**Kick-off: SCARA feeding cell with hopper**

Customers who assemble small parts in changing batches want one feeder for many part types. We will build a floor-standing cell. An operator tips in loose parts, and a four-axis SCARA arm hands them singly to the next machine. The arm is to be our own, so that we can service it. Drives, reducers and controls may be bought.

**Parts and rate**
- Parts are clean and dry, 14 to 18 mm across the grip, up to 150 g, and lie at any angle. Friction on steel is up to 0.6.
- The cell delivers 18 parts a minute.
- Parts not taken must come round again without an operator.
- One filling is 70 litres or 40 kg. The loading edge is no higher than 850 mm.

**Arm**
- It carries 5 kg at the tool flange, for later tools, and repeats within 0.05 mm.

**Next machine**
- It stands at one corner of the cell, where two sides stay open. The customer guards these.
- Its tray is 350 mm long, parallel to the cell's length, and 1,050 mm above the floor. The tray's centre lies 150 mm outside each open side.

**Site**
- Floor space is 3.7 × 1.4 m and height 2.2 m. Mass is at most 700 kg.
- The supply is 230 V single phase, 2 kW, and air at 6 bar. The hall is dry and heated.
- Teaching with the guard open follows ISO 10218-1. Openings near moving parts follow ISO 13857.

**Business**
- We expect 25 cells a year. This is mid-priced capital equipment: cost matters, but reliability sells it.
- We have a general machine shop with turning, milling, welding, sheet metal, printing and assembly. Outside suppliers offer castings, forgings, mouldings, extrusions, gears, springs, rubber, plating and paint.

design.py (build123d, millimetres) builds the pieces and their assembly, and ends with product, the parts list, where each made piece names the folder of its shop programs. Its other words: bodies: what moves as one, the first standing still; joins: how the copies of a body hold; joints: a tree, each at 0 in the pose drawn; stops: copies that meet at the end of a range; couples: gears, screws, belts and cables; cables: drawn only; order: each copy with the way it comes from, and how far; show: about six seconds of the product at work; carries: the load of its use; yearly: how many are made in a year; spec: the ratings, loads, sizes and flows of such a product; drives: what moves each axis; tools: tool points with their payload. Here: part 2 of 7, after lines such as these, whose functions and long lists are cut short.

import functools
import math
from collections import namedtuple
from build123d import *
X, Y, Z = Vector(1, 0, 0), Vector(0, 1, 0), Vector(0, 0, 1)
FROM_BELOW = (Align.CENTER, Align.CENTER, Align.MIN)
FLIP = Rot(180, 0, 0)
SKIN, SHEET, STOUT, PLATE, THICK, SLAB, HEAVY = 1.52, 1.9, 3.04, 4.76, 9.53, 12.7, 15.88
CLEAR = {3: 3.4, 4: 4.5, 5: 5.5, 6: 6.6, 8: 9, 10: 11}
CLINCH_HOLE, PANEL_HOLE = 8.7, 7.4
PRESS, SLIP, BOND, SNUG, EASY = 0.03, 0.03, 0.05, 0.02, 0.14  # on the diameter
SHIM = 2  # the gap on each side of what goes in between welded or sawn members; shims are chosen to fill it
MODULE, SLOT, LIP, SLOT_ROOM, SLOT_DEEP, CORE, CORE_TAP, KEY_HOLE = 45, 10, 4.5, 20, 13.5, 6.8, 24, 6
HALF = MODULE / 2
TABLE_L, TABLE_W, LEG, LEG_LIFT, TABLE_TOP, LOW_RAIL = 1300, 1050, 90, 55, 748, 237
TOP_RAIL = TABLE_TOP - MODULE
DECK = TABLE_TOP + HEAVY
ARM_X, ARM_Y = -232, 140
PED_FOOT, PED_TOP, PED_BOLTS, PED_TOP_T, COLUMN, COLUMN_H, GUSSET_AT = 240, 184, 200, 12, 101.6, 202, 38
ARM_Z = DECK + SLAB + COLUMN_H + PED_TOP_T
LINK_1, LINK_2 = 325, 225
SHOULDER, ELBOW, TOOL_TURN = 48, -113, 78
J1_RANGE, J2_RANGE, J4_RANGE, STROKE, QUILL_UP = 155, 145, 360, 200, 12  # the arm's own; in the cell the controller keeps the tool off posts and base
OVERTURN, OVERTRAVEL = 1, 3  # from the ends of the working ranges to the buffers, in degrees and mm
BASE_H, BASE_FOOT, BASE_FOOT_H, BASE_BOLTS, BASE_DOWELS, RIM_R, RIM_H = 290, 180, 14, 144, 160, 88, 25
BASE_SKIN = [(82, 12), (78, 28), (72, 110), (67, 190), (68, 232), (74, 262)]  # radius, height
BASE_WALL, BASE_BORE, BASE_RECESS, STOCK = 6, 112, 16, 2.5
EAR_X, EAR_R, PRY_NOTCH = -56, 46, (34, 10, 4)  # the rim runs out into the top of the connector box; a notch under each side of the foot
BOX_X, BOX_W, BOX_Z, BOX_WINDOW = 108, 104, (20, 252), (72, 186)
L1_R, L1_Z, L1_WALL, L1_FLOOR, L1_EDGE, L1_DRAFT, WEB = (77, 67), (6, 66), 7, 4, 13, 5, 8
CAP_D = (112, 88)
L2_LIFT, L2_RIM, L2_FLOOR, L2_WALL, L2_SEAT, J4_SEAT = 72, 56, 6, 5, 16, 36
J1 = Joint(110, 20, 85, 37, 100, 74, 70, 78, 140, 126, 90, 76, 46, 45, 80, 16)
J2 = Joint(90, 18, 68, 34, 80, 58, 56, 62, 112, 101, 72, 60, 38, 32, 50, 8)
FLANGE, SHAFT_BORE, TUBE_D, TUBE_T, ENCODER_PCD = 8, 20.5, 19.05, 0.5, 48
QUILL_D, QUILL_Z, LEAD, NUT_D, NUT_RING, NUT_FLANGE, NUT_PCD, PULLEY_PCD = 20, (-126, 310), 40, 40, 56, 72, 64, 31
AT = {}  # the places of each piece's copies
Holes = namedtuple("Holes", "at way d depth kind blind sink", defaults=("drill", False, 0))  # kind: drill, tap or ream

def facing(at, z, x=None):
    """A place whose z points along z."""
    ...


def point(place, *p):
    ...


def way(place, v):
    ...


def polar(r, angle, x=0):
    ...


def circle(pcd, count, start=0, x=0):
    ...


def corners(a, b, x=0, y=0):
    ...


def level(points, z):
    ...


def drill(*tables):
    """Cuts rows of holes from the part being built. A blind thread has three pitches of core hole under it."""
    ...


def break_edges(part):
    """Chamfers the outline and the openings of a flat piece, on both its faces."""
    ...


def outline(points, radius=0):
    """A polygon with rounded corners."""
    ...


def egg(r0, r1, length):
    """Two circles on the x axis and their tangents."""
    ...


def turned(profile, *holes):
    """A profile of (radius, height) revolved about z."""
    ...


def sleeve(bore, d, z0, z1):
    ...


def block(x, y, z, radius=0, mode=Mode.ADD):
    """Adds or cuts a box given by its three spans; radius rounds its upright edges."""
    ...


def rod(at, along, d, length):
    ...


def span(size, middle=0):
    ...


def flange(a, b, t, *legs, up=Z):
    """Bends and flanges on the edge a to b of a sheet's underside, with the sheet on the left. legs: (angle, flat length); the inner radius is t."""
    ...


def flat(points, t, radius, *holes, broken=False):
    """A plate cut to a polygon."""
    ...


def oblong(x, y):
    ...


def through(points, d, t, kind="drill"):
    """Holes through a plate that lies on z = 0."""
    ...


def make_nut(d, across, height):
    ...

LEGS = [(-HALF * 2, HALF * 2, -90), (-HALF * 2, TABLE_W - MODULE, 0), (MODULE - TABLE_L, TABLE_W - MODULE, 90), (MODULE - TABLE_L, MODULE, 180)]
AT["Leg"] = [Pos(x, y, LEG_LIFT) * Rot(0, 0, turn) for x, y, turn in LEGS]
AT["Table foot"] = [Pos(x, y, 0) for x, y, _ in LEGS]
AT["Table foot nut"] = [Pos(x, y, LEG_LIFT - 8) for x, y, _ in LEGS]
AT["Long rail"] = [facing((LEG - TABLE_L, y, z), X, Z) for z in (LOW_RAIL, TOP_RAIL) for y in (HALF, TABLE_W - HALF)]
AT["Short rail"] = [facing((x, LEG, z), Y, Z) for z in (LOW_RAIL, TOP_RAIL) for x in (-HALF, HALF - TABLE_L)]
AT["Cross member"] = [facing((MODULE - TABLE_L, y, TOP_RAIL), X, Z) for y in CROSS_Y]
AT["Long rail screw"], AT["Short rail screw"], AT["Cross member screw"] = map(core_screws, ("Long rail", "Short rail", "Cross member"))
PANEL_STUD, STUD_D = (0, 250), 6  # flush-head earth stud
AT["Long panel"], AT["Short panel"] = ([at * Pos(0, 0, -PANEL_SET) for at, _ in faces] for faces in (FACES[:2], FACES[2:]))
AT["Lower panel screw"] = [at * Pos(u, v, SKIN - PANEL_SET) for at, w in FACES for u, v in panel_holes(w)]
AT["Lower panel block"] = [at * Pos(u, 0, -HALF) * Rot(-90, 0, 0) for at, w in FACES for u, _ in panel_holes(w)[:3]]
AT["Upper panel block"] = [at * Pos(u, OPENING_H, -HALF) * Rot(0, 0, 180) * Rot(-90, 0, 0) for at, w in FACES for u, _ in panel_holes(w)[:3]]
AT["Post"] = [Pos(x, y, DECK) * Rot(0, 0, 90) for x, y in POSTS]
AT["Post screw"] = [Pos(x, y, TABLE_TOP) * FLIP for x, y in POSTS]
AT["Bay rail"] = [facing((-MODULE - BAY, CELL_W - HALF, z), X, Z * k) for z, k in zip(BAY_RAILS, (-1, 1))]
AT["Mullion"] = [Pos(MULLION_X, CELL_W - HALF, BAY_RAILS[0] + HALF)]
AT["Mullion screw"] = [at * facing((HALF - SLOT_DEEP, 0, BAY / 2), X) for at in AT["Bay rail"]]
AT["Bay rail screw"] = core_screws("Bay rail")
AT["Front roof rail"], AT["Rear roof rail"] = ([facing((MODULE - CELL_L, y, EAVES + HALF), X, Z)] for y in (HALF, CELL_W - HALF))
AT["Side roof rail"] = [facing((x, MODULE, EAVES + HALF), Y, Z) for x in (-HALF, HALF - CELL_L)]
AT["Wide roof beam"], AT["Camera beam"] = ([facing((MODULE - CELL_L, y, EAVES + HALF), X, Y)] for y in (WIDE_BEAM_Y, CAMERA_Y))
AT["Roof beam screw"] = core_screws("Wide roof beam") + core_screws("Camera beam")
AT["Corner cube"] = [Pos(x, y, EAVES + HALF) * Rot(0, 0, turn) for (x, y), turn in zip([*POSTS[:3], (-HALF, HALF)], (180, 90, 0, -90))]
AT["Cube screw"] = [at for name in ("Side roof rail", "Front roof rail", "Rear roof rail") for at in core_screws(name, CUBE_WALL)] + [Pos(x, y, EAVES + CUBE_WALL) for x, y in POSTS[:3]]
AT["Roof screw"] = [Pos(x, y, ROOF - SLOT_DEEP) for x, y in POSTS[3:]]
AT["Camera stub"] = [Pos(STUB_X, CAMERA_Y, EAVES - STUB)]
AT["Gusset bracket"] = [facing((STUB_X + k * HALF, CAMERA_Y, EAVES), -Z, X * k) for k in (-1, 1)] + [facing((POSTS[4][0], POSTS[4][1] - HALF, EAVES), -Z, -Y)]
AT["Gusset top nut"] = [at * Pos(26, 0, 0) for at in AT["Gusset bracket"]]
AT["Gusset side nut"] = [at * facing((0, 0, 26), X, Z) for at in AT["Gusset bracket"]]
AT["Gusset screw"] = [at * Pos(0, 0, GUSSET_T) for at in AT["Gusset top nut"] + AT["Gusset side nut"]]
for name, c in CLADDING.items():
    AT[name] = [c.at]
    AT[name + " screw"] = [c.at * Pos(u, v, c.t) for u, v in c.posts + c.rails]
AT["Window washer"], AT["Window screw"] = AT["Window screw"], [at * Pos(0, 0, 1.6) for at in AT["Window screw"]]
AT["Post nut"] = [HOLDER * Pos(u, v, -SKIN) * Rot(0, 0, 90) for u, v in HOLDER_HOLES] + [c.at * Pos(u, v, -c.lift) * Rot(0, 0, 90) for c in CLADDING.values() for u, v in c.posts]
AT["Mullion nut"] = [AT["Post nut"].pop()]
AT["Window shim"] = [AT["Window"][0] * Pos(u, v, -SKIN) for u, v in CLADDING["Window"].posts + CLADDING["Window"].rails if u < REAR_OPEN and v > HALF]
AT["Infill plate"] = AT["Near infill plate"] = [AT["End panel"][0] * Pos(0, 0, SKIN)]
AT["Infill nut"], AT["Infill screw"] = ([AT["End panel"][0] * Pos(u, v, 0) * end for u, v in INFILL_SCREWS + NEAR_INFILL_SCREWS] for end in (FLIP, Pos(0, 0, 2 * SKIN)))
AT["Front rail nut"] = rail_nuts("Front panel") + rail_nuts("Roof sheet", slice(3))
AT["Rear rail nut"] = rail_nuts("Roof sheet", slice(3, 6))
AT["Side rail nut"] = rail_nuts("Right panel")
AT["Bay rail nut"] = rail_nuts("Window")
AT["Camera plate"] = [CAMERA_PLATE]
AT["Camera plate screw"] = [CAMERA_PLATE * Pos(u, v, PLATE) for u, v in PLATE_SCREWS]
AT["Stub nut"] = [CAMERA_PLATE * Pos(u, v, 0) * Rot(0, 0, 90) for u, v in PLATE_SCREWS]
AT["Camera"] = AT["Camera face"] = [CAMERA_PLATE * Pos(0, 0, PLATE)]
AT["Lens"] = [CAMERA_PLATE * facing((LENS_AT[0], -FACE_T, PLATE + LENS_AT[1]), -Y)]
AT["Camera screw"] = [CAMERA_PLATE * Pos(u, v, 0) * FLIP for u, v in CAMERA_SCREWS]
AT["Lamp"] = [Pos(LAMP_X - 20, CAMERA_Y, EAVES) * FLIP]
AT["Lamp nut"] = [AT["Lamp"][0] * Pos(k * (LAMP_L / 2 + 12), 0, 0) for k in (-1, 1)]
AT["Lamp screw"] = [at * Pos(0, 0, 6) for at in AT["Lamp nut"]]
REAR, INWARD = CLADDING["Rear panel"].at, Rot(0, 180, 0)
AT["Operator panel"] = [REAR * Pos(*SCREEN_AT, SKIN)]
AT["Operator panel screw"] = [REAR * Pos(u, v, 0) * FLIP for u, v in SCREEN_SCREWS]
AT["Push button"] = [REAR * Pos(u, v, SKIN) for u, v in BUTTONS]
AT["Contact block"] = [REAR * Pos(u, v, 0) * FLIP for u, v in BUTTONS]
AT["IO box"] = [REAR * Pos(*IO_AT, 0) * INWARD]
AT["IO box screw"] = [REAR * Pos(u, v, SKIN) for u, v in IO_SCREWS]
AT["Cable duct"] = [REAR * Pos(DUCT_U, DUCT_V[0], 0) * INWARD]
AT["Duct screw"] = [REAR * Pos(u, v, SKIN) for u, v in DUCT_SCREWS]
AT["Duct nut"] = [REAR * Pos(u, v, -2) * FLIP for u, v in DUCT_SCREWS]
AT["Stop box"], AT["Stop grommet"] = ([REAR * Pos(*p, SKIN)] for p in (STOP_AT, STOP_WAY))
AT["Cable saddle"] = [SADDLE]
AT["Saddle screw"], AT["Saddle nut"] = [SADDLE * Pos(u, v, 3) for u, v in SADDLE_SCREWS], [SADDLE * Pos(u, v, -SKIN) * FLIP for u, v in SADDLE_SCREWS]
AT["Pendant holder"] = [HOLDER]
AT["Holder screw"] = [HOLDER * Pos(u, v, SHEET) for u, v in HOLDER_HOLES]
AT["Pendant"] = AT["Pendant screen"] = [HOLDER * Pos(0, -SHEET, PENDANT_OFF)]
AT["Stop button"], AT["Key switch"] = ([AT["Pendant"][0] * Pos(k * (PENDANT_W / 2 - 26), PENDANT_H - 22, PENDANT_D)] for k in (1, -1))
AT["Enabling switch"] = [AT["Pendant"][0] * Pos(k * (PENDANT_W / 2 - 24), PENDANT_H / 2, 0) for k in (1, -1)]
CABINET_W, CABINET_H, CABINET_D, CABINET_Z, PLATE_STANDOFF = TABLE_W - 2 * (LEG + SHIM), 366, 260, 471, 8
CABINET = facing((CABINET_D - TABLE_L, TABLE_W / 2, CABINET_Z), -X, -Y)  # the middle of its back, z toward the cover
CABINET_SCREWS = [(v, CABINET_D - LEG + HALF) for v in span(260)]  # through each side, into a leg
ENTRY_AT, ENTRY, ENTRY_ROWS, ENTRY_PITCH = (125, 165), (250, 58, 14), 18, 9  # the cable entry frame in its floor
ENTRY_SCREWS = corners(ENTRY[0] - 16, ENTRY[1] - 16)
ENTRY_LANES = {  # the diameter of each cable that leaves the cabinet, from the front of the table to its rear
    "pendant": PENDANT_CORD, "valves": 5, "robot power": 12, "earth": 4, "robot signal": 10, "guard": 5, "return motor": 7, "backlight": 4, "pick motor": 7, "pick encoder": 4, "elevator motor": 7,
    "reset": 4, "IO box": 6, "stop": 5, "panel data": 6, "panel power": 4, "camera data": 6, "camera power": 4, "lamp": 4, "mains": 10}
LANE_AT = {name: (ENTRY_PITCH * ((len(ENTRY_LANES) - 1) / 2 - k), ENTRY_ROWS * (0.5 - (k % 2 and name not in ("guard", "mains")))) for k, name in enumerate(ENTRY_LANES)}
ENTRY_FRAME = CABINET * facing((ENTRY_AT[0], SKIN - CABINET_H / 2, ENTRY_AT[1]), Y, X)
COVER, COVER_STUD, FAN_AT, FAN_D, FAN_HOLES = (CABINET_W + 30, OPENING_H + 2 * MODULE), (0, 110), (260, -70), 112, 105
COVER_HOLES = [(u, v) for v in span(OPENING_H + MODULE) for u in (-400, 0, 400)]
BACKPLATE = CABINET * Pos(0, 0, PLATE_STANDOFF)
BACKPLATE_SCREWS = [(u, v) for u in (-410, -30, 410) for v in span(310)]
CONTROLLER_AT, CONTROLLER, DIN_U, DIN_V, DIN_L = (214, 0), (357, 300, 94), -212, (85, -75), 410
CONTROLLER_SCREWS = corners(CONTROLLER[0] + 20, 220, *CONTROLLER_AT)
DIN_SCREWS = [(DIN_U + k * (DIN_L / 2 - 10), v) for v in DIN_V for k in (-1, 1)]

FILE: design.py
EARTH_LUGS, CORD_D, PLUG_R, AIR_PLUG_R = [(4, v) for v in (50, -30, 140)], ENTRY_LANES["mains"], 28, 9  # for the cord, the deck and the cover
DECK_BONDS = [(-760, 105, 0), (-780, 950, 0), (-105, 575, -90), (-900, 440, 180)]  # place and heading of the lugs under the deck: for three panels and the cabinet
BACKPLATE_NUTS = [*CONTROLLER_SCREWS, *DIN_SCREWS, *EARTH_LUGS]
FLOOR, FLOOR_SET, GLAND_THREAD = LOW_RAIL - MODULE, 6, 20
GLANDS = {**{name: point(ENTRY_FRAME, *LANE_AT[name], 0)[:2] for name in ("mains", "pendant")}, "air": (-610, 430)}
GUARD_AT = point(ENTRY_FRAME, *LANE_AT["guard"], 0)[:2]
FLOOR_ALONG_X = [(x - TABLE_L / 2, y) for y in (HALF, TABLE_W - HALF) for x in (-480, 0, 480)]
FLOOR_ALONG_Y = [(x, y) for x in (-HALF, HALF - TABLE_L) for y in span(500, TABLE_W / 2)]
SWITCH, SWITCH_SCREWS = (80, 110, 65), [(k * HALF, k * 90) for k in (-1, 1)]
MAIN_SWITCH = facing((MODULE - TABLE_L, TABLE_W, 610), Y, -X)  # on the rear leg, outside
DEVICES = {  # width, height, depth, rail, places along it
    "Isolator": (54, 82, 72, 0, [165]), "Breaker": (18, 82, 72, 0, [127, 107]), "Contactor": (45, 70, 80, 0, [72, 24]), "Power supply": (60, 124, 117, 0, [-38]),
    "Protector": (45, 100, 114, 0, [-100]), "Safety relay": (45, 100, 114, 0, [-150]),
    "Inverter": (68, 142, 128, 1, [150, 70, -10]), "Cell PLC": (90, 100, 75, 1, [-102]), "Ethernet switch": (26, 100, 85, 1, [-168]),
}


def make_cabinet_shell():
    """Back, floor and roof; it parts the mains gear from the parts' way."""
    floor, (u, z) = -CABINET_H / 2, ENTRY_AT
    with BuildPart() as part:
        add(channel(span(CABINET_W - 2 * SKIN), CABINET_H, SKIN, CABINET_D, -1))
        extrude(Plane.XZ.offset(-floor) * outline(oblong(span(ENTRY[0] - 44, u), span(ENTRY[1] - 20, z)), 4), SKIN, dir=Y, mode=Mode.SUBTRACT)
        drill(through(BACKPLATE_SCREWS, CLINCH_HOLE, SKIN), Holes([(u + a, floor, z + b) for a, b in ENTRY_SCREWS], Y, CLEAR[4], SKIN))
    return part.part


def make_cabinet_side():
    return flat(oblong(span(CABINET_H), (0, CABINET_D)), SKIN, 2, through(CABINET_SCREWS, PANEL_HOLE, SKIN))


def make_cabinet_cover():
    with BuildPart() as part:
        with BuildSketch():
            RectangleRounded(*COVER, 4)
            with Locations((-FAN_AT[0], -FAN_AT[1])), GridLocations(0, 12, 1, 12):
                SlotOverall(160, 4, mode=Mode.SUBTRACT)
        extrude(amount=SKIN)
        break_edges(part)
        drill(*(through(points, d, SKIN) for points, d in ((COVER_HOLES, PANEL_HOLE), ([FAN_AT], FAN_D), (corners(FAN_HOLES, FAN_HOLES, *FAN_AT), CLEAR[4]), ([COVER_STUD], STUD_D))))
    return part.part


ENTRY_THREADS = Holes(level(ENTRY_SCREWS, 0), Z, 4, 9)


def make_entry_frame():
    """Split frame whose rubber inserts seal and grip each cable."""
    with BuildPart() as part:
        block(span(ENTRY[0]), span(ENTRY[1]), (0, ENTRY[2]), 5)
        drill(ENTRY_THREADS, *(through([LANE_AT[name]], d, ENTRY[2]) for name, d in ENTRY_LANES.items()))
    return part.part


def make_main_switch():
    """In its own housing, with two glands below."""
    w, h, d = SWITCH
    with BuildPart() as part:
        block(span(w), span(h), (0, d), 8)
        block(span(w - 10), span(2 * SWITCH_SCREWS[1][1] + 20), (0, 4), 6)
        for u in span(36):
            rod((u, -h / 2, 34), -Y, 24, 24)
        drill(through(SWITCH_SCREWS, CLEAR[6], 4))
    return part.part


def make_switch_handle():
    """With a hole for a padlock."""
    with BuildPart() as part:
        Cylinder(30, 10, align=FROM_BELOW)
        block(span(14), span(58), (10, 32), 5)
        drill(Holes([(-7, 16, 21)], X, 8, 14))
    return part.part


def make_guard_socket():
    """The site guard's interlock plugs in here; while it is open, the belts stay off and the arm moves only in teach mode."""
    with BuildPart() as part:
        add(turned([(0, -12), (GLAND_THREAD / 2, -12), (GLAND_THREAD / 2, 0), (8, 0), (8, 16), (6, 16), (6, 6), (0, 6)]))
        add(make_nut(14, 24, 4))
    return part.part


def make_backplate():
    return flat(oblong(span(CABINET_W - 20), span(CABINET_H - 26)), STOUT, 4, through(BACKPLATE_SCREWS, CLEAR[6], STOUT), through(BACKPLATE_NUTS, CLINCH_HOLE, STOUT))


def make_floor_sheet():
    """Shuts the return belt's tail off from below."""
    with BuildPart() as part:
        with BuildSketch():
            add(outline(oblong((FLOOR_SET - TABLE_L, -FLOOR_SET), (FLOOR_SET, TABLE_W - FLOOR_SET))))
            with Locations(*((x, y) for x, y, _ in LEGS)):
                RectangleRounded(LEG + 3, LEG + 3, 3, mode=Mode.SUBTRACT)
        extrude(amount=STOUT)
        break_edges(part)
        drill(through(FLOOR_ALONG_X + FLOOR_ALONG_Y, PANEL_HOLE, STOUT), through([*GLANDS.values(), GUARD_AT], GLAND_THREAD + 0.4, STOUT))
    return part.part


def make_gland():
    r = GLAND_THREAD / 2
    with BuildPart() as part:
        add(turned([(CORD_D / 2, -9), (r, -9), (r, 8), (12, 8), (12, 20), (9, 25), (CORD_D / 2, 25)]))
        add(make_nut(16, 24, 4))
    return part.part


def make_robot_controller():
    w, h, d = CONTROLLER
    with BuildPart() as part:
        block(span(w), span(h), (0, d), 3)
        block(span(w + 40), span(h - 50), (0, 3))
        with Locations((0, 0, d - 2)), GridLocations(16, 0, 14, 1):
            Box(6, 120, 2, align=FROM_BELOW, mode=Mode.SUBTRACT)
        drill(through(corners(w + 20, 220), CLEAR[6], 3))
    return part.part


def make_din_rail():
    """Top hat rail 35 x 7.5, IEC 60715."""
    half = [(13.5, 0), (13.5, 6.5), (17.5, 6.5), (17.5, 7.5), (12.5, 7.5), (12.5, 1)]
    with BuildPart() as part:
        extrude(Plane.YZ * outline(half + [(-u, v) for u, v in reversed(half)]), DIN_L / 2, both=True)
        drill(through([(k * (DIN_L / 2 - 10), 0) for k in (-1, 1)], CLEAR[6], 1))
    return part.part


def make_device(name):
    """A unit that clips on the top hat rail."""
    w, h, d = DEVICES[name][:3]
    with BuildPart() as part:
        block(span(w), span(h), (3, d * 0.7))
        block(span(w), span(h * 0.6), (d * 0.7, d))
        block(span(w), span(35), (6.5, 7.5), mode=Mode.SUBTRACT)
        block(span(w), span(31), (3, 6.5), mode=Mode.SUBTRACT)
    return part.part


FAN_THREADS = Holes(level(corners(FAN_HOLES, FAN_HOLES), 0), Z, 4, 8)


def make_fan():
    """120 mm fan behind its filter and finger guard."""
    with BuildPart() as part:
        block(span(120), span(120), (0, 38), 6)
        for r in (22, 31, 40, 49):
            add(sleeve(2 * r, 2 * r + 13, 0, 38), mode=Mode.SUBTRACT)
        block(span(116), span(4), (0, 38))
        block(span(4), span(116), (0, 38))
        drill(FAN_THREADS)
    return part.part


def make_air_plug():
    """Quick coupling plug, DN 7.2, on the supply hose."""
    return turned([(2.5, 0), (6, 0), (6, 12), (AIR_PLUG_R, 12), (AIR_PLUG_R, 24), (6, 24), (6, 30), (4.7, 31), (4.7, 35), (6, 36), (6, 38), (5, 39), (5, 44), (2.5, 44)])


def make_mains_plug():
    return turned([(0, 0), (9, 0), (13, 20), (24, 40), (PLUG_R, 75), (PLUG_R, 85), (22, 85), (22, 120), (19, 120), (19, 90), (0, 90)])


def make_earth_lug():
    with BuildPart() as part:
        extrude(egg(6.5, 3, 16), 1)
        rod((14, 0, 2.5), X, 5, 9)
        drill(through([(0, 0)], 6.4, 1))
    return part.part


AT["Cabinet shell"] = [CABINET]
AT["Cabinet side"] = [CABINET * facing((u, 0, 0), X, Y) for u in (-CABINET_W / 2, CABINET_W / 2 - SKIN)]
AT["Cabinet screw"] = [CABINET * facing((k * (CABINET_W / 2 - SKIN), v, z), X * -k, Y) for k in (-1, 1) for v, z in CABINET_SCREWS]
AT["Cabinet shim"] = [facing(point(at, 0, 0, -SKIN - SHIM), way(at, Z), X) for at in AT["Cabinet screw"]]
AT["Leg nut"] = [at * Pos(0, 0, -SKIN - SHIM) for at in AT["Cabinet screw"]] + [MAIN_SWITCH * Pos(u, v, 0) * Rot(0, 0, 90) for u, v in SWITCH_SCREWS]
AT["Entry frame"], AT["Entry screw"] = [ENTRY_FRAME], [ENTRY_FRAME * Pos(u, v, -SKIN) * FLIP for u, v in ENTRY_SCREWS]
AT["Cabinet cover"] = [facing((-TABLE_L, TABLE_W / 2, (LOW_RAIL + TOP_RAIL) / 2), -X, -Y)]
AT["Cover rail nut"], AT["Cabinet cover screw"] = ([AT["Cabinet cover"][0] * Pos(u, v, z) for u, v in COVER_HOLES] for z in (0, SKIN))
AT["Main switch"], AT["Switch handle"] = [MAIN_SWITCH], [MAIN_SWITCH * Pos(0, 0, SWITCH[2])]
AT["Switch screw"] = [MAIN_SWITCH * Pos(u, v, 4) for u, v in SWITCH_SCREWS]
AT["Backplate"] = [BACKPLATE]
AT["Backplate clinch nut"] = [BACKPLATE * Pos(u, v, 0) * FLIP for u, v in BACKPLATE_NUTS]
AT["Backplate lug"] = [BACKPLATE * Pos(*p, STOUT) * Rot(0, 0, -90) for p in EARTH_LUGS]
AT["Deck lug"] = [Pos(x, y, TABLE_TOP) * Rot(0, 0, turn) * FLIP for x, y, turn in DECK_BONDS]
AT["Earth screw"], AT["Deck earth screw"] = ([at * Pos(0, 0, 1) for at in AT[row]] for row in ("Backplate lug", "Deck lug"))
BONDED = [("Long panel", 0), ("Long panel", 1), ("Short panel", 0), ("Cabinet cover", 0)]
AT["Earth stud"] = [AT[name][k] * Pos(*(COVER_STUD if name == "Cabinet cover" else PANEL_STUD), SKIN) * FLIP for name, k in BONDED]
AT["Panel lug"] = [at * Pos(0, 0, SKIN) * Rot(0, 0, -90) for at in AT["Earth stud"]]
AT["Earth nut"] = [at * Pos(0, 0, 1) for at in AT["Panel lug"]]
AT["Mains plug"], AT["Air plug"] = [facing((-1100, 900, PLUG_R), -Y)], [facing((GLANDS["air"][0], 780, AIR_PLUG_R), Y)]
AT["Floor sheet"] = [Pos(0, 0, FLOOR - STOUT)]
AT["Long rail floor nut"] = [Pos(x, y, FLOOR) * FLIP for x, y in FLOOR_ALONG_X]
AT["Short rail floor nut"] = [Pos(x, y, FLOOR) * FLIP * Rot(0, 0, 90) for x, y in FLOOR_ALONG_Y]
AT["Floor screw"] = [Pos(x, y, FLOOR - STOUT) * FLIP for x, y in FLOOR_ALONG_X + FLOOR_ALONG_Y]
AT["Gland"], AT["Guard socket"] = ([Pos(x, y, FLOOR - STOUT) * FLIP for x, y in points] for points in (GLANDS.values(), [GUARD_AT]))
AT["Gland nut"] = [Pos(x, y, FLOOR) for x, y in (*GLANDS.values(), GUARD_AT)]
AT["Backplate standoff"] = [CABINET * Pos(u, v, 0) for u, v in BACKPLATE_SCREWS]
AT["Backplate screw"] = [BACKPLATE * Pos(u, v, STOUT) for u, v in BACKPLATE_SCREWS]
AT["Robot controller"] = [BACKPLATE * Pos(*CONTROLLER_AT, STOUT)]
AT["Controller screw"] = [BACKPLATE * Pos(u, v, STOUT + 3) for u, v in CONTROLLER_SCREWS]
AT["DIN rail"] = [BACKPLATE * Pos(DIN_U, v, STOUT) for v in DIN_V]
AT["DIN rail screw"] = [BACKPLATE * Pos(u, v, STOUT + 1) for u, v in DIN_SCREWS]
for name, (*_, rail, places) in DEVICES.items():
    AT[name] = [AT["DIN rail"][rail] * Pos(u, 0, 0) for u in places]
AT["Fan"] = [AT["Cabinet cover"][0] * Pos(*FAN_AT, 0) * FLIP]
AT["Fan screw"] = [AT["Cabinet cover"][0] * Pos(u, v, SKIN) for u, v in corners(FAN_HOLES, FAN_HOLES, *FAN_AT)]


# ---------------------------------------------------------------- pedestal

PEDESTAL = Pos(ARM_X, ARM_Y, DECK)
DOWELS = [(0, k * BASE_DOWELS / 2) for k in (-1, 1)]
PED_FOOT_HOLES = through(corners(PED_BOLTS, PED_BOLTS), CLEAR[10] + 1, SLAB)
PED_TOP_HOLES = [through(corners(BASE_BOLTS, BASE_BOLTS), 10, PED_TOP_T, "tap"), through(DOWELS, 6 - SNUG, PED_TOP_T, "ream")]


def make_pedestal_foot():
    return flat(oblong(span(PED_FOOT), span(PED_FOOT)), SLAB, 5, PED_FOOT_HOLES, through([(0, 0)], 40, SLAB))


PED_ISLAND, PED_VENTS = 60, corners(30, 30)


def make_pedestal_top():
    """Faced after welding, but for an island under the hollow base, whose holes vent the column and take the fixture's screws."""
    with BuildPart() as part:
        extrude(outline(oblong(span(PED_TOP), span(PED_TOP)), 5), PED_TOP_T)
        block(span(PED_ISLAND), span(PED_ISLAND), (PED_TOP_T, SLAB))
        drill(*PED_TOP_HOLES, through(PED_VENTS, CLEAR[8], SLAB))
    return part.part


def square_tube(size, wall, length, *holes):
    with BuildPart() as part:
        with BuildSketch():
            RectangleRounded(size, size, 2 * wall)
            RectangleRounded(size - 2 * wall, size - 2 * wall, wall, mode=Mode.SUBTRACT)
        extrude(amount=length)
        drill(*holes)
    return part.part


def make_pedestal_column():
    return square_tube(COLUMN, PLATE, COLUMN_H)


def make_pedestal_gusset():
    return flat([(0, 0), ((PED_FOOT - COLUMN) / 2 - 4, 0), ((PED_TOP - COLUMN) / 2 - 6, COLUMN_H), (0, COLUMN_H)], PLATE, 0)


AT["Pedestal foot"], AT["Pedestal column"], AT["Pedestal top"] = ([PEDESTAL * Pos(0, 0, z)] for z in (0, SLAB, SLAB + COLUMN_H))
AT["Pedestal gusset"] = [PEDESTAL * Rot(0, 0, a) * facing((COLUMN / 2, k * GUSSET_AT + PLATE / 2, SLAB), -Y, X) for a in range(0, 360, 90) for k in (-1, 1)]
AT["Pedestal washer"] = [PEDESTAL * Pos(x, y, SLAB) for x, y in corners(PED_BOLTS, PED_BOLTS)]
AT["Pedestal bolt"] = [at * Pos(0, 0, 2) for at in AT["Pedestal washer"]]


BASE = Pos(ARM_X, ARM_Y, ARM_Z)
FIRST = BASE * Pos(0, 0, BASE_H) * Rot(0, 0, SHOULDER)
SECOND = FIRST * Pos(LINK_1, 0, L2_LIFT) * Rot(0, 0, ELBOW)
QUILL = SECOND * Pos(LINK_2, 0, 0)
TOOL = QUILL * Pos(0, 0, QUILL_Z[0]) * Rot(0, 0, TOOL_TURN)
J1_FACE, J2_FACE = FLANGE - BASE_RECESS, L2_SEAT  # where the reducers meet their motors

# ---------------------------------------------------------------- base

# End stops. A steel dog at each end of the first link runs into a nylon pad, which yields at 9 kN and is renewed after a crash.
Stop = namedtuple("Stop", "r end")  # the moving dog's radius, and its angle from the fixed stop when it meets a pad
J1_STOP, J2_STOP = Stop(86, 180 - J1_RANGE - OVERTURN), Stop(62, 180 - J2_RANGE - OVERTURN)
DOG_W, DOG_L, DOG_SUNK, DOG_NOSE, DOG_PROUD, DOG_TAPER, DOG_TAP = 20, 42, 9, 10, 5.5, 12, 14
DOG_SCREWS, DOG_COUNTERBORE, BUFFER_L, BUFFER_T = [(0, k * 13) for k in (-1, 1)], (9.5, 5.2), 26, 5
DOG_HOLES = Holes(level(DOG_SCREWS, -DOG_COUNTERBORE[1]), -Z, CLEAR[5], DOG_SUNK - DOG_COUNTERBORE[1])


def dog_foot(play=0):
    with BuildSketch() as sketch:
        SlotOverall(DOG_L + play, DOG_W + play, rotation=90)
    return sketch.sketch


def dog_nose():
    """It widens outward, so that the faces on both ends of a pad are parallel."""
    half = [(x, DOG_NOSE / 2 + x * math.tan(math.radians(DOG_TAPER))) for x in span(DOG_W)]
    return outline(half + [(x, -y) for x, y in reversed(half)])


def make_stop_dog():
    """Its foot lies flush in a pocket, whose end takes the blow; x points away from the joint's axis."""
    with BuildPart() as part:
        extrude(dog_foot(), DOG_SUNK, dir=-Z)
        extrude(dog_nose(), DOG_PROUD)
        drill(DOG_HOLES, Holes(level(DOG_SCREWS, 0), -Z, *DOG_COUNTERBORE))
    return part.part


def make_stop_buffer():
    with BuildPart() as part:
        block(span(DOG_W), span(BUFFER_T), (0, BUFFER_L))
    return part.part


def dog_pocket(at):
    return at * dog_foot(EASY)


def dog_taps(at, blind=False):
    return Holes([point(at, x, y, -DOG_SUNK) for x, y in DOG_SCREWS], Vector(way(at, -Z)), 5, DOG_TAP + (not blind), "tap", blind)


def beside_dog(k):
    """Where a pad lies against the flank k (1 or -1) of a dog's nose."""
    return Pos(0, k * DOG_NOSE / 2, BUFFER_T / 2) * Rot(0, 0, k * DOG_TAPER) * facing((0, 0, 0), Y * k, X)


BASE_DOG = Pos(0, 0, BASE_H) * Rot(0, 0, 180) * Pos(J1_STOP.r, 0, 0)
BOX_Z0 = sum(BOX_Z) / 2
BOX_SCREWS = [(k * (BOX_W / 2 - 9), v) for k in (-1, 1) for v in (-92, 0, 92)]
BASE_TOP_HOLES = [Holes(level(circle(J1.flange_pcd, 6), BASE_H - BASE_RECESS), -Z, 5, 10, "tap", True),
                  dog_taps(BASE_DOG, True)]
BASE_FOOT_HOLES = [Holes(level(corners(BASE_BOLTS, BASE_BOLTS), 0), Z, CLEAR[10], BASE_FOOT_H + 1), Holes(level(DOWELS, 0), Z, 6.03, 8, "ream", True)]
PRY_NOTCHES = [Rot(0, 0, a) * Pos(-(PRY_NOTCH[0] - PRY_NOTCH[1]) / 2, BASE_FOOT / 2 + 1) for a in range(0, 360, 90)]
BASE_BOX_HOLES = Holes([(-BOX_X, y, BOX_Z0 + v) for y, v in BOX_SCREWS], X, 4, 8, "tap", True)


def drafted(section, reach, draft=1.5):
    """A section in the parting plane y = 0, drawn out to both sides."""
    with BuildPart() as part:
        for side in (Y, -Y):
            extrude(Plane.XZ * section, reach, dir=side, taper=draft)
    return part.part


def pry_notch():
    length, width, _ = PRY_NOTCH
    return egg(width / 2, width / 2, length - width)


@functools.cache
def base_body():
    """The outside of the base as cast, with stock on its foot, rim and connector face."""
    with BuildPart() as foot:
        add(drafted(outline(oblong(span(BASE_FOOT + 3), (-STOCK - 1.5, BASE_FOOT_H + 1.3)), 2), BASE_FOOT / 2, 1.05))
        block(span(BASE_FOOT + 4), span(BASE_FOOT), (-10, 20), 14, mode=Mode.INTERSECT)
        for x, y in corners(BASE_BOLTS + 8, BASE_BOLTS + 8):
            block(span(32, x), span(32, y), (BASE_FOOT_H, 20), mode=Mode.SUBTRACT)
    with BuildPart() as ear:
        add(drafted(outline(oblong((-BOX_X, -60), (BOX_Z[1] - 10, BASE_H + STOCK + 1))), EAR_R))
        add(Solid.make_cylinder(EAR_R, 2 * BASE_H, Plane(origin=(EAR_X, 0, 0))), mode=Mode.INTERSECT)
    with BuildPart() as part:
        with BuildSketch(Plane.XZ):
            with BuildLine():
                Spline(*BASE_SKIN)
                Polyline(BASE_SKIN[-1], (RIM_R - 2, BASE_H - RIM_H), (RIM_R, BASE_H - RIM_H + 2), (RIM_R, BASE_H + STOCK - 1), (0, BASE_H + STOCK + 5), (0, 8), (BASE_SKIN[0][0], 8), BASE_SKIN[0])
            make_face()
        revolve(axis=Axis.Z)
        add([foot.part, ear.part])
        add(drafted(outline(oblong((-BOX_X - STOCK - 1, -30), (10, BOX_Z[1])), 7), BOX_W / 2))
    return part.part


@functools.cache
def base_room():
    """The core: the room inside, run out past the foot, the rim and the connector window."""
    bore, recess = BASE_BORE / 2 - STOCK, J1.flange / 2 - STOCK
    skin = [(r - BASE_WALL, z) for r, z in BASE_SKIN[1:-1]]
    with BuildPart() as part:
        with BuildSketch(Plane.XZ):
            with BuildLine():
                Spline(*skin)
                Polyline(skin[-1], (bore, BASE_H - 42), (bore, BASE_H - BASE_RECESS + STOCK), (recess, BASE_H - BASE_RECESS + STOCK + 1), (recess, BASE_H + 30), (0, BASE_H + 34),
                         (0, -34), (70, -30), (70, 16), skin[0])
            make_face()
        revolve(axis=Axis.Z)
        extrude(Plane.YZ.offset(-BOX_X + 11) * outline(oblong(span(BOX_W - 2 * BASE_WALL), (BOX_Z[0] + 12, BOX_Z[1] - 14)), 12), BOX_X - 11 - 25)
        extrude(Plane.YZ.offset(-BOX_X - 6) * outline(oblong(span(BOX_WINDOW[0]), span(BOX_WINDOW[1], BOX_Z0)), 10), 20)
    return part.part


def make_base():
    with BuildPart() as part:
        add(base_body())
        add(base_room(), mode=Mode.SUBTRACT)
        block((-BOX_X, BOX_X), span(2 * BOX_X), (0, BASE_H), mode=Mode.INTERSECT)
        drill(Holes([(0, 0, BASE_H)], -Z, J1.flange, BASE_RECESS), Holes([(0, 0, BASE_H)], -Z, BASE_BORE, 50), *BASE_TOP_HOLES, *BASE_FOOT_HOLES, BASE_BOX_HOLES)
        extrude(dog_pocket(BASE_DOG), -DOG_SUNK, mode=Mode.SUBTRACT)
        for at in PRY_NOTCHES:
            extrude(at * pry_notch(), PRY_NOTCH[2], mode=Mode.SUBTRACT)
    return part.part


CONNECTOR_PLATE = BASE * facing((-BOX_X, 0, BOX_Z0), -X, -Y)
SOCKETS, SOCKET_THREADS, AIR_PORTS = [(0, -5), (0, -62)], (28, 20), [(k * 8, 80) for k in (3, 1, -1, -3)]  # power and signal differ in size: neither plug fits the other
BATTERY_BOARD, BATTERY_AT, BATTERY_PLUG, BOARD_T, STANDOFF = (64, 46), 43, (0, -17), 1.6, 8
HOLDER_PEGS = [(k * 8.475, 2) for k in (-1, 1)]  # CR123A holder
BATTERY_HOLES = corners(BATTERY_BOARD[0] - 9, BATTERY_BOARD[1] - 9)
CLIP_SCREW, CLIP_FOOT, CLIP_BORE, CLIP_RISE, ARM_LUG_T = (17, 15.5), 2, 17, 11, 0.8
BASE_CLIP, BRACKET_W, BRACKET_SCREWS = (-43, -18, 102), 18, (-18, 0)  # where the harness is held in the base
PLATE_LUG, BRACKET_AT = (-26, BASE_CLIP[2] - BOX_Z0), [(-y, BASE_CLIP[2] - BOX_Z0) for y in BRACKET_SCREWS]
PLATE_DRILLS = [through([(u, v + BATTERY_AT) for u, v in BATTERY_HOLES], 4.2, STOUT), through([PLATE_LUG], 4, STOUT, "tap")]
ELBOW_UP, ELBOW_OUT, BULKHEAD = 10, 16, (8, 12)


def make_connector_plate():
    return flat(oblong(span(BOX_W - 4), span(BOX_Z[1] - BOX_Z[0] - 10)), STOUT, 6, through(BOX_SCREWS + BRACKET_AT, CLEAR[4], STOUT), *(through([p], d + 0.4, STOUT) for p, d in zip(SOCKETS, SOCKET_THREADS)),
                through(AIR_PORTS, BULKHEAD[0] + 0.4, STOUT), *PLATE_DRILLS)


def make_base_socket(d):
    """Keyed round socket on a thread of d, with its mating plug; z = 0 is the plate's outer face."""
    r = d / 2
    return turned([(0, -16), (r, -16), (r, 0), (r + 5, 0), (r + 5, 5), (r + 2, 5), (r + 2, 12), (r + 6, 12), (r + 6, 30), (r + 2, 32), (r + 2, 58), (r - 4, 66), (0, 66)])


BRACKET_FOOT, BRACKET_Y = -BOX_X - BASE_CLIP[0], BASE_CLIP[1] - CLIP_RISE - STOUT
BRACKET_TAPS = [Holes([(BRACKET_FOOT, 0, y - BRACKET_Y) for y in BRACKET_SCREWS], X, 4, STOUT, "tap"), through([(0, CLIP_SCREW[1])], 3, STOUT, "tap")]


def make_harness_bracket():
    """Stands in from the connector plate and carries the clip at the fixed end of J1's twist loop."""
    x, y, tab = BRACKET_FOOT + 2 * STOUT, BRACKET_W / 2, CLIP_SCREW[1] + 7
    with BuildPart() as part:
        extrude(outline([(x, -y), (8, -y), (8, tab), (-10, tab), (-24, y), (x, y)]), STOUT)
        add(flange((x, y, 0), (x, -y, 0), STOUT, (90, 34)))
        drill(*BRACKET_TAPS)
    return part.part


def make_harness_clip():
    """Strap on a screwed foot; it holds the harness at an end of a length that twists."""
    x = span(10, CLIP_SCREW[0])
    with BuildPart() as part:
        block(x, span(CLIP_BORE + 3.6), (0, CLIP_RISE + CLIP_BORE / 2 + 1.8))
        block(x, span(CLIP_BORE), span(CLIP_BORE, CLIP_RISE), mode=Mode.SUBTRACT)
        block(x, (0, CLIP_SCREW[1] + 5), (0, CLIP_FOOT))
        drill(through([CLIP_SCREW], CLEAR[3], CLIP_FOOT))
    return part.part


def make_arm_lug():
    with BuildPart() as part:
        extrude(egg(4, 2.2, 11), ARM_LUG_T)
        rod((9, 0, 2.1), X, 4, 7)
        drill(through([(0, 0)], 4.3, ARM_LUG_T))
    return part.part


def make_air_fitting():
    """Bulkhead union that takes a 4 mm tube at each end."""
    d, length = BULKHEAD
    with BuildPart() as part:
        add(turned([(2, -length), (d / 2, -length), (d / 2, 13), (4.8, 13), (4.8, 15), (2, 15), (2, 3), (1.25, 3), (1.25, 1), (2, 1)]))
        add(make_nut(6, d + 3, 4))
    return part.part


def make_elbow_fitting(d, length):
    """Push-in elbow for 4 mm tube on a threaded stem; its mouth points along x."""
    with BuildPart() as part:
        add(turned([(0, -length), (d / 2, -length), (d / 2, 0), (4, 0.5), (4, ELBOW_UP + 4), (0, ELBOW_UP + 4)]))
        add(make_nut(4, d + 4, 4))
        rod((0, 0, ELBOW_UP), X, 9, ELBOW_OUT)
        drill(Holes([(0, 0, -length)], Z, d / 2, ELBOW_UP + length), Holes([(ELBOW_OUT, 0, ELBOW_UP)], -X, 4, ELBOW_OUT + 1))
    return part.part

def make_battery_board():
    return flat(oblong(span(BATTERY_BOARD[0]), span(BATTERY_BOARD[1])), BOARD_T, 0, through(BATTERY_HOLES + HOLDER_PEGS, 3.2, BOARD_T))


DUST_RING_PROFILE = [(J1.ring_d / 2 + 1, -2.5), *((J1.flange / 2 + r, z) for r, z in ((-0.4, -2.5), (0.04, -1.5), (0.04, 0), (3, 0), (3, 4), (2, 5))), (J1.ring_d / 2 + 1, 5)]


def make_dust_ring():
    return turned(DUST_RING_PROFILE)


AT["Base"] = [BASE]
AT["Base dowel"], AT["Base diamond pin"] = ([BASE * Pos(x, y, -10)] for x, y in DOWELS)
AT["Base washer"] = [BASE * Pos(x, y, BASE_FOOT_H) for x, y in corners(BASE_BOLTS, BASE_BOLTS)]
AT["Base bolt"] = [at * Pos(0, 0, 2) for at in AT["Base washer"]]
AT["Base dog"] = [BASE * BASE_DOG]
AT["Base dog screw"] = [BASE * BASE_DOG * Pos(*p) for p in DOG_HOLES.at]
AT["J1 buffer"] = [BASE * BASE_DOG * beside_dog(k) for k in (-1, 1)]
AT["Dust ring"] = [BASE * Pos(0, 0, BASE_H)]
AT["Connector plate"] = [CONNECTOR_PLATE]
AT["Connector plate screw"] = [CONNECTOR_PLATE * Pos(u, v, STOUT) for u, v in BOX_SCREWS]
AT["Base socket"], AT["Signal socket"] = ([CONNECTOR_PLATE * Pos(u, v, STOUT)] for u, v in SOCKETS)
AT["Socket nut"], AT["Signal socket nut"] = ([CONNECTOR_PLATE * Pos(u, v, 0) * FLIP] for u, v in SOCKETS)
AT["Harness bracket"] = [BASE * facing((BASE_CLIP[0], BRACKET_Y, BASE_CLIP[2]), Y, X)]
AT["Harness bracket screw"] = [CONNECTOR_PLATE * Pos(u, v, STOUT) for u, v in BRACKET_AT]
AT["Base clip"] = [AT["Harness bracket"][0] * Pos(-CLIP_SCREW[0], 0, STOUT)]
AT["Base clip screw"] = [AT["Base clip"][0] * Pos(*CLIP_SCREW, CLIP_FOOT)]
AT["Base lug"] = [CONNECTOR_PLATE * facing((*PLATE_LUG, 0), -Z, Y)]
AT["Base earth screw"] = [AT["Base lug"][0] * Pos(0, 0, ARM_LUG_T)]
AT["Base air fitting"] = [CONNECTOR_PLATE * Pos(u, v, STOUT) for u, v in AIR_PORTS]
AT["Base air nut"] = [CONNECTOR_PLATE * Pos(u, v, 0) * FLIP for u, v in AIR_PORTS]
AT["Standoff"] = [CONNECTOR_PLATE * Pos(u, v + BATTERY_AT, STOUT) * FLIP for u, v in BATTERY_HOLES]
AT["Battery board"] = [CONNECTOR_PLATE * Pos(0, BATTERY_AT, STOUT - STANDOFF) * INWARD]
AT["Battery board screw"] = [at * Pos(0, 0, STANDOFF + BOARD_T) for at in AT["Standoff"]]

# ---------------------------------------------------------------- J1 and J2 drives; z = 0 is the reducer's seat, z points to the output

BEARING_6805, BEARING_6004, SEAL = (25, 29.2, 37, 7), (20, 27, 42, 12), (25, 35, 4)  # bore, inner ring, outside, width
STATOR_AT, WAVE_Z, NOSE_D, ENCODER_D, CAP_T, CAP_SPIGOT, END_TURNS = -18, (6, 22), 23, 24, 6, 5, 4  # the end turns keep 2.5 mm from earthed metal
LEAD_HOLE, CUP_Z, OUT_SEAL_Z, ENCODER_H, ENCODER_LEAD = 11, 25, 27, 12, (-23, 0)
GUIDE_FLANGE, GUIDE_BUSH, GUIDE_H, GUIDE_D, THROAT, ANCHOR = 7, 10, 24, 30, 17.6, (22, 12)
TUBE_SINK = 1.5  # a cable tube ends at the foot of a countersink in the link
POWER_LANE, SIGNAL_LANE, EARTH_LANE, HOSE_LANES = (7, (-3.2, -3.6)), (6, (-3.6, 3.6)), (2.5, (1.8, 0)), [(4, polar(6.4, a)) for a in (-66, -22, 22, 66)]  # diameter, and place in the tubes


def rear(j):
    """Where the motor's barrel ends."""
    return STATOR_AT - j.stack - 15


def bolt_circle(j, pcd, x=0):
    return circle(pcd, j.screws, 180 / j.screws, x)


def cap_pcd(j):
    return (j.barrel + j.stator) / 2


def housing_profiles(j):
    rim = (j.flange - EASY) / 2
    outside = [(j.barrel / 2, rear(j)), (j.barrel / 2, -FLANGE), (rim - 0.5, -FLANGE), (rim, 0.5 - FLANGE), (rim, 0),
               (j.pilot / 2 - SLIP / 2, 0), (j.pilot / 2 - SLIP / 2, 1.5), (j.pilot / 2 - 0.5, 2)]
    front = [(SEAL[1] / 2, 2), (SEAL[1] / 2, -2), (16, -2), (16, -4)]
    seat = (BEARING_6805[2] - SNUG) / 2
    back = [(seat, -4), (seat, -11.5), (seat + 0.5, -12), (j.stator / 2 - 1.5, -12), (j.stator / 2 - 1.5, STATOR_AT),
            (j.stator / 2, STATOR_AT), (j.stator / 2, rear(j) + 0.5), (j.stator / 2 + 0.5, rear(j))]
    return outside, front, back


def housing_holes(j):
    return [Holes(level(bolt_circle(j, j.ring_pcd), 0), -Z, CLEAR[4], FLANGE), Holes(level(circle(j.flange_pcd, 6), 0), -Z, CLEAR[5], FLANGE),
            Holes(level(circle(cap_pcd(j), 4, 45), rear(j)), Z, 3, 7, "tap", True), Holes([(-j.barrel / 2, 0, rear(j) + LEAD_HOLE)], X, 6, 9)]


def motor_housing(j):
    return turned(sum(housing_profiles(j), []), *housing_holes(j))


def cap_profiles(j):
    """From the barrel's end."""
    spigot, seat = (j.stator - SLIP) / 2, (BEARING_6805[2] + BOND) / 2
    return ([(j.barrel / 2, -CAP_T), (j.barrel / 2, 0), (spigot, 0), (spigot, CAP_SPIGOT - 0.5), (spigot - 0.5, CAP_SPIGOT)],
            [(seat + 0.5, CAP_SPIGOT), (seat, CAP_SPIGOT - 0.5), (seat, -3), (16, -3), (16, -CAP_T)])


def cap_holes(j):
    return [Holes(level(circle(cap_pcd(j), 4, 45), -CAP_T), Z, CLEAR[3], CAP_T), Holes(level(ENCODER_SCREWS, -CAP_T), Z, 3, CAP_T + CAP_SPIGOT, "tap")]


def motor_cap(j):
    return turned(sum(cap_profiles(j), []), *cap_holes(j))


def shaft_profile(j):
    """The outside, from the encoder's end to the wave generator's."""
    end, seat, nose, ring = rear(j), (BEARING_6805[0] + SNUG / 2) / 2, (NOSE_D + PRESS) / 2, (ENCODER_D - BOND) / 2
    return [(ring - 0.4, end - 18), (ring, end - 17.6), (ring, end - 7), (seat, end - 5), (seat, end + CAP_SPIGOT), (14 - BOND / 2, end + CAP_SPIGOT), (14 - BOND / 2, STATOR_AT),
            (14.5, STATOR_AT), (14.5, -11), (seat, -11), (seat, WAVE_Z[0] - 1.5), (seat - 0.4, WAVE_Z[0]), (nose, WAVE_Z[0]), (nose, WAVE_Z[1] - 0.4), (nose - 0.4, WAVE_Z[1])]


def rotor_shaft(j):
    return turned([(SHAFT_BORE / 2, rear(j) - 18), *shaft_profile(j), (SHAFT_BORE / 2, WAVE_Z[1])])


def make_j1_motor_housing(): return motor_housing(J1)
def make_j2_motor_housing(): return motor_housing(J2)
def make_j1_motor_cap(): return motor_cap(J1)
def make_j2_motor_cap(): return motor_cap(J2)
def make_j1_rotor_shaft(): return rotor_shaft(J1)
def make_j2_rotor_shaft(): return rotor_shaft(J2)
def make_rotor(j): return sleeve(28, j.rotor, STATOR_AT - j.stack, STATOR_AT)
def make_inner_ring(b): return sleeve(b[0], b[1], 0, b[3])
def make_outer_ring(b): return sleeve(b[1] + 0.4, b[2], 0, b[3])


def make_stator(j):
    """The lamination stack and the end turns of its winding."""
    r0, r1, z0, z1 = j.rotor / 2 + 0.5, (j.stator - BOND) / 2, STATOR_AT - j.stack, STATOR_AT
    return turned([(r0, z0), (r0 + 1, z0), (r0 + 1, z0 - 7), (j.stator / 2 - END_TURNS, z0 - 7), (j.stator / 2 - END_TURNS, z0), (r1, z0), (r1, z1),
                   (j.stator / 2 - END_TURNS, z1), (j.stator / 2 - END_TURNS, z1 + 3), (r0 + 1, z1 + 3), (r0 + 1, z1), (r0, z1)])


def ring_threads(j): return Holes(level(bolt_circle(j, j.ring_pcd), 0), Z, 4, 11)
def output_threads(j): return Holes(level(bolt_circle(j, j.out_pcd), j.out_h), -Z, 4, 11)


def make_circular_spline(j):
    """The strain wave unit's fixed ring, with the outer race of its crossed-roller bearing and the O-ring's groove."""
    g, race = j.o_ring / 2, j.out_d / 2 + 0.05
    return turned([(j.pilot / 2, 0), (g - 0.3, 0), (g - 0.3, 1.15), (g + 1.8, 1.15), (g + 1.8, 0), (j.ring_d / 2, 0), (j.ring_d / 2, j.ring_h - 0.5), (j.ring_d / 2 - 0.5, j.ring_h),
                   (race, j.ring_h), (race, 3), (j.pilot / 2, 3)], ring_threads(j))


def make_flexspline(j):
    """The flexspline and its output flange, which is the bearing's inner race; a lip seal in its floor shuts the grease in."""
    r, seat = j.out_d / 2, SEAL[1] / 2
    return turned([(r - 11, 3.2), (r, 3.2), (r, j.out_h - 0.5), (r - 0.5, j.out_h), (seat + 0.5, j.out_h), (seat, j.out_h - 0.5), (seat, OUT_SEAL_Z), (16, OUT_SEAL_Z), (16, CUP_Z), (r - 11, CUP_Z)],
                  output_threads(j))


def make_wave_generator(j):
    """Its hub runs on through the flexspline's seal."""
    r, top, end = (j.out_d - 22.2) / 2, WAVE_Z[1] + 1.5, OUT_SEAL_Z + SEAL[2] + 2
    return turned([(NOSE_D / 2, WAVE_Z[0]), (r, WAVE_Z[0]), (r, top), (SEAL[0] / 2, top), (SEAL[0] / 2, end - 1), (SEAL[0] / 2 - 0.5, end), (SHAFT_BORE / 2, end),
                   (SHAFT_BORE / 2, top - 1), (NOSE_D / 2, top - 1)])


ENCODER_SCREWS = circle(ENCODER_PCD, 2, 90)


def make_encoder():
    return turned([(17.5, -ENCODER_H), (28, -ENCODER_H), (28, 0), (17.5, 0)], Holes(level(ENCODER_SCREWS, 0), -Z, CLEAR[3], ENCODER_H))


def tube_length(j):
    return j.out_h + WEB - TUBE_SINK - rear(j) + CAP_T + ENCODER_H + GUIDE_BUSH - 1


def make_j1_cable_tube(): return sleeve(TUBE_D - 2 * TUBE_T, TUBE_D, 0, tube_length(J1))
def make_j2_cable_tube(): return sleeve(TUBE_D - 2 * TUBE_T, TUBE_D, 0, tube_length(J2))


BUSH_R = (TUBE_D + 0.2) / 2
TUBE_GUIDE_PROFILES = {  # from the encoder's back
    "outside": [(28, 0), (28, GUIDE_FLANGE), (GUIDE_D / 2, GUIDE_FLANGE), (GUIDE_D / 2, GUIDE_H)],
    "anchor": [(ANCHOR[0] / 2 + 0.5, GUIDE_H), (ANCHOR[0] / 2, GUIDE_H - 0.5), (ANCHOR[0] / 2, GUIDE_H - ANCHOR[1]), (THROAT / 2, GUIDE_H - ANCHOR[1])],
    "bush": [(THROAT / 2, GUIDE_BUSH), (BUSH_R, GUIDE_BUSH), (BUSH_R, 2.5), (BUSH_R + 1, 1.5), (18, 1.5), (18, 0)],
}
TUBE_GUIDE_HOLES = [through(ENCODER_SCREWS, CLEAR[3], GUIDE_FLANGE), through([ENCODER_LEAD], 6, GUIDE_FLANGE)]


def make_tube_guide():
    """Plain bearing for the free end of a cable tube; its throat covers the tube's edge. At J2 its mouth holds the harness anchor; at J1 the harness runs through it freely."""
    return turned(sum(TUBE_GUIDE_PROFILES.values(), []), *TUBE_GUIDE_HOLES)


def make_harness_anchor():
    """Slit rubber insert that grips each cable and hose."""
    with BuildPart() as part:
        Cylinder(ANCHOR[0] / 2 + 0.2, ANCHOR[1], align=FROM_BELOW)
        drill(*(through([at], d, ANCHOR[1]) for d, at in (POWER_LANE, SIGNAL_LANE, EARTH_LANE, *HOSE_LANES)))
    return part.part


def guide_mouth(j):
    return rear(j) - CAP_T - ENCODER_H - GUIDE_H


MOTORS = {"J1": (J1, BASE * Pos(0, 0, BASE_H + J1_FACE)), "J2": (J2, SECOND * Pos(0, 0, J2_FACE) * FLIP)}
OUTPUTS = {"J1": FIRST * Pos(0, 0, J1_FACE), "J2": FIRST * Pos(LINK_1, 0, L2_LIFT + J2_FACE) * FLIP}
for n, (j, at) in MOTORS.items():
    for name in ("motor housing", "rotor shaft", "stator", "rotor", "circular spline", "wave generator"):
        AT[f"{n} {name}"] = [at]
    end, out = at * Pos(0, 0, rear(j)), OUTPUTS[n]
    AT[f"{n} flexspline"] = [out]
    AT[f"{n} motor cap"] = [end]
    AT[f"{n} bearing inner"] = AT[f"{n} bearing outer"] = [at * Pos(0, 0, -11), end * Pos(0, 0, -2)]
    AT[f"{n} wave spring"] = [end * Pos(0, 0, -3)]
    AT[f"{n} shaft seal"] = [at * Pos(0, 0, -2)]
    AT[f"{n} O-ring"] = [at * Pos(0, 0, 0.575)]
    AT[f"{n} encoder"] = [end * Pos(0, 0, -CAP_T)]
    AT[f"{n} encoder ring"] = [end * Pos(0, 0, -17)]
    AT[f"{n} tube guide"] = [end * Pos(0, 0, -CAP_T - ENCODER_H) * FLIP]
    AT[f"{n} encoder screw"] = [AT[f"{n} tube guide"][0] * Pos(x, y, GUIDE_FLANGE) for x, y in ENCODER_SCREWS]
    AT[f"{n} output seal"] = [out * Pos(0, 0, OUT_SEAL_Z)]
    AT[f"{n} cap screw"] = [end * Pos(x, y, -CAP_T) * FLIP for x, y in circle(cap_pcd(j), 4, 45)]
    AT[f"{n} reducer screw"] = [at * Pos(x, y, -FLANGE) * FLIP for x, y in bolt_circle(j, j.ring_pcd)]
    AT[f"{n} flange screw"] = [at * Pos(x, y, 0) if j is J1 else at * Pos(x, y, -FLANGE) * FLIP for x, y in circle(j.flange_pcd, 6)]
    AT[f"{n} output screw"] = [out * Pos(x, y, j.out_h + WEB) for x, y in bolt_circle(j, j.out_pcd)]
    AT[f"{n} cable tube"] = [out * Pos(0, 0, j.out_h + WEB - TUBE_SINK) * FLIP]
ANCHOR_Z = J2_FACE - guide_mouth(J2) - ANCHOR[1]
AT["Harness anchor"] = [SECOND * Pos(0, 0, ANCHOR_Z)]

# ---------------------------------------------------------------- first link

L1_MID = sum(L1_Z) / 2
J1_SEAT, J2_SEAT = J1_FACE + J1.out_h, L2_LIFT + J2_FACE - J2.out_h  # the two output flanges
L1_BORES = {  # x, diameter, floor: as seen from above and from below
    "top": [(0, CAP_D[0], L1_Z[1] - SHEET), (0, J1.out_pcd + 18, J1_SEAT + WEB), (LINK_1, J2.out_d + SLIP, J2_SEAT)],
    "bottom": [(0, J1.ring_d + 6, J1_FACE + J1.ring_h + 2), (0, J1.out_d + SLIP, J1_SEAT), (LINK_1, CAP_D[1], L1_Z[0] + SHEET), (LINK_1, J2.out_pcd + 12, J2_SEAT - WEB)],
}
L1_STEP = (L1_BORES["bottom"][0][1] / 2 - STOCK, L1_BORES["bottom"][0][2] - STOCK)  # radius and height of the recess over the reducer, as cast
CAP_SCREWS = [circle(d - 9, 4, 45) for d in CAP_D]
L1_DOGS = {"top": Pos(LINK_1 - J2_STOP.r, 0, L1_Z[1]) * Rot(0, 0, 180), "bottom": Pos(J1_STOP.r, 0, L1_Z[0]) * FLIP}
L1_LUGS, MOUTH_SCREWS = [(-8, k * 26) for k in (-1, 1)], [(0, k * 19) for k in (-1, 1)]
MOUTH_D, MOUTH_T = 48, 4
WEBS = [FIRST * Pos(0, 0, J1_SEAT + WEB), FIRST * Pos(LINK_1, 0, J2_SEAT - WEB) * Rot(0, 180, 0)]  # inside the link, x toward its middle
L1_HOLES = {
    "top": [Holes(level(CAP_SCREWS[0], L1_Z[1] - SHEET), -Z, 3, 9, "tap"), dog_taps(L1_DOGS["top"]),
            Holes(level(bolt_circle(J2, J2.out_pcd, LINK_1), J2_SEAT), -Z, CLEAR[4], WEB), Holes([(0, 0, J1_SEAT + WEB)], -Z, TUBE_D + SLIP, WEB, "ream", sink=TUBE_D + 2 * TUBE_SINK),
            Holes([(*CLIP_SCREW, J1_SEAT + WEB)], -Z, 3, WEB, "tap"), Holes(level(L1_LUGS, J1_SEAT + WEB), -Z, 4, WEB, "tap")],
    "bottom": [Holes([(LINK_1 + x, y, L1_Z[0] + SHEET) for x, y in CAP_SCREWS[1]], Z, 3, 7, "tap"), dog_taps(L1_DOGS["bottom"]),
               Holes(level(bolt_circle(J1, J1.out_pcd), J1_SEAT), Z, CLEAR[4], WEB), Holes([(LINK_1, 0, J2_SEAT - WEB)], Z, TUBE_D + SLIP, WEB, "ream", sink=TUBE_D + 2 * TUBE_SINK),
               Holes([(LINK_1 + x, y, J2_SEAT - WEB) for x, y in MOUTH_SCREWS], Z, 3, WEB, "tap")],
}


def pillow(inset, edge):
    """The link's outline, set in by inset, drafted both ways from the parting and rounded."""
    plan = Pos(0, 0, L1_MID) * egg(L1_R[0] - inset, L1_R[1] - inset, LINK_1)
    with BuildPart() as part:
        for side in (Z, -Z):
            extrude(plan, L1_Z[1] - L1_MID + (-L1_FLOOR if inset else STOCK), dir=side, taper=L1_DRAFT)
        fillet(part.edges().group_by(Axis.Z)[0] + part.edges().group_by(Axis.Z)[-1], edge)
    return part.part
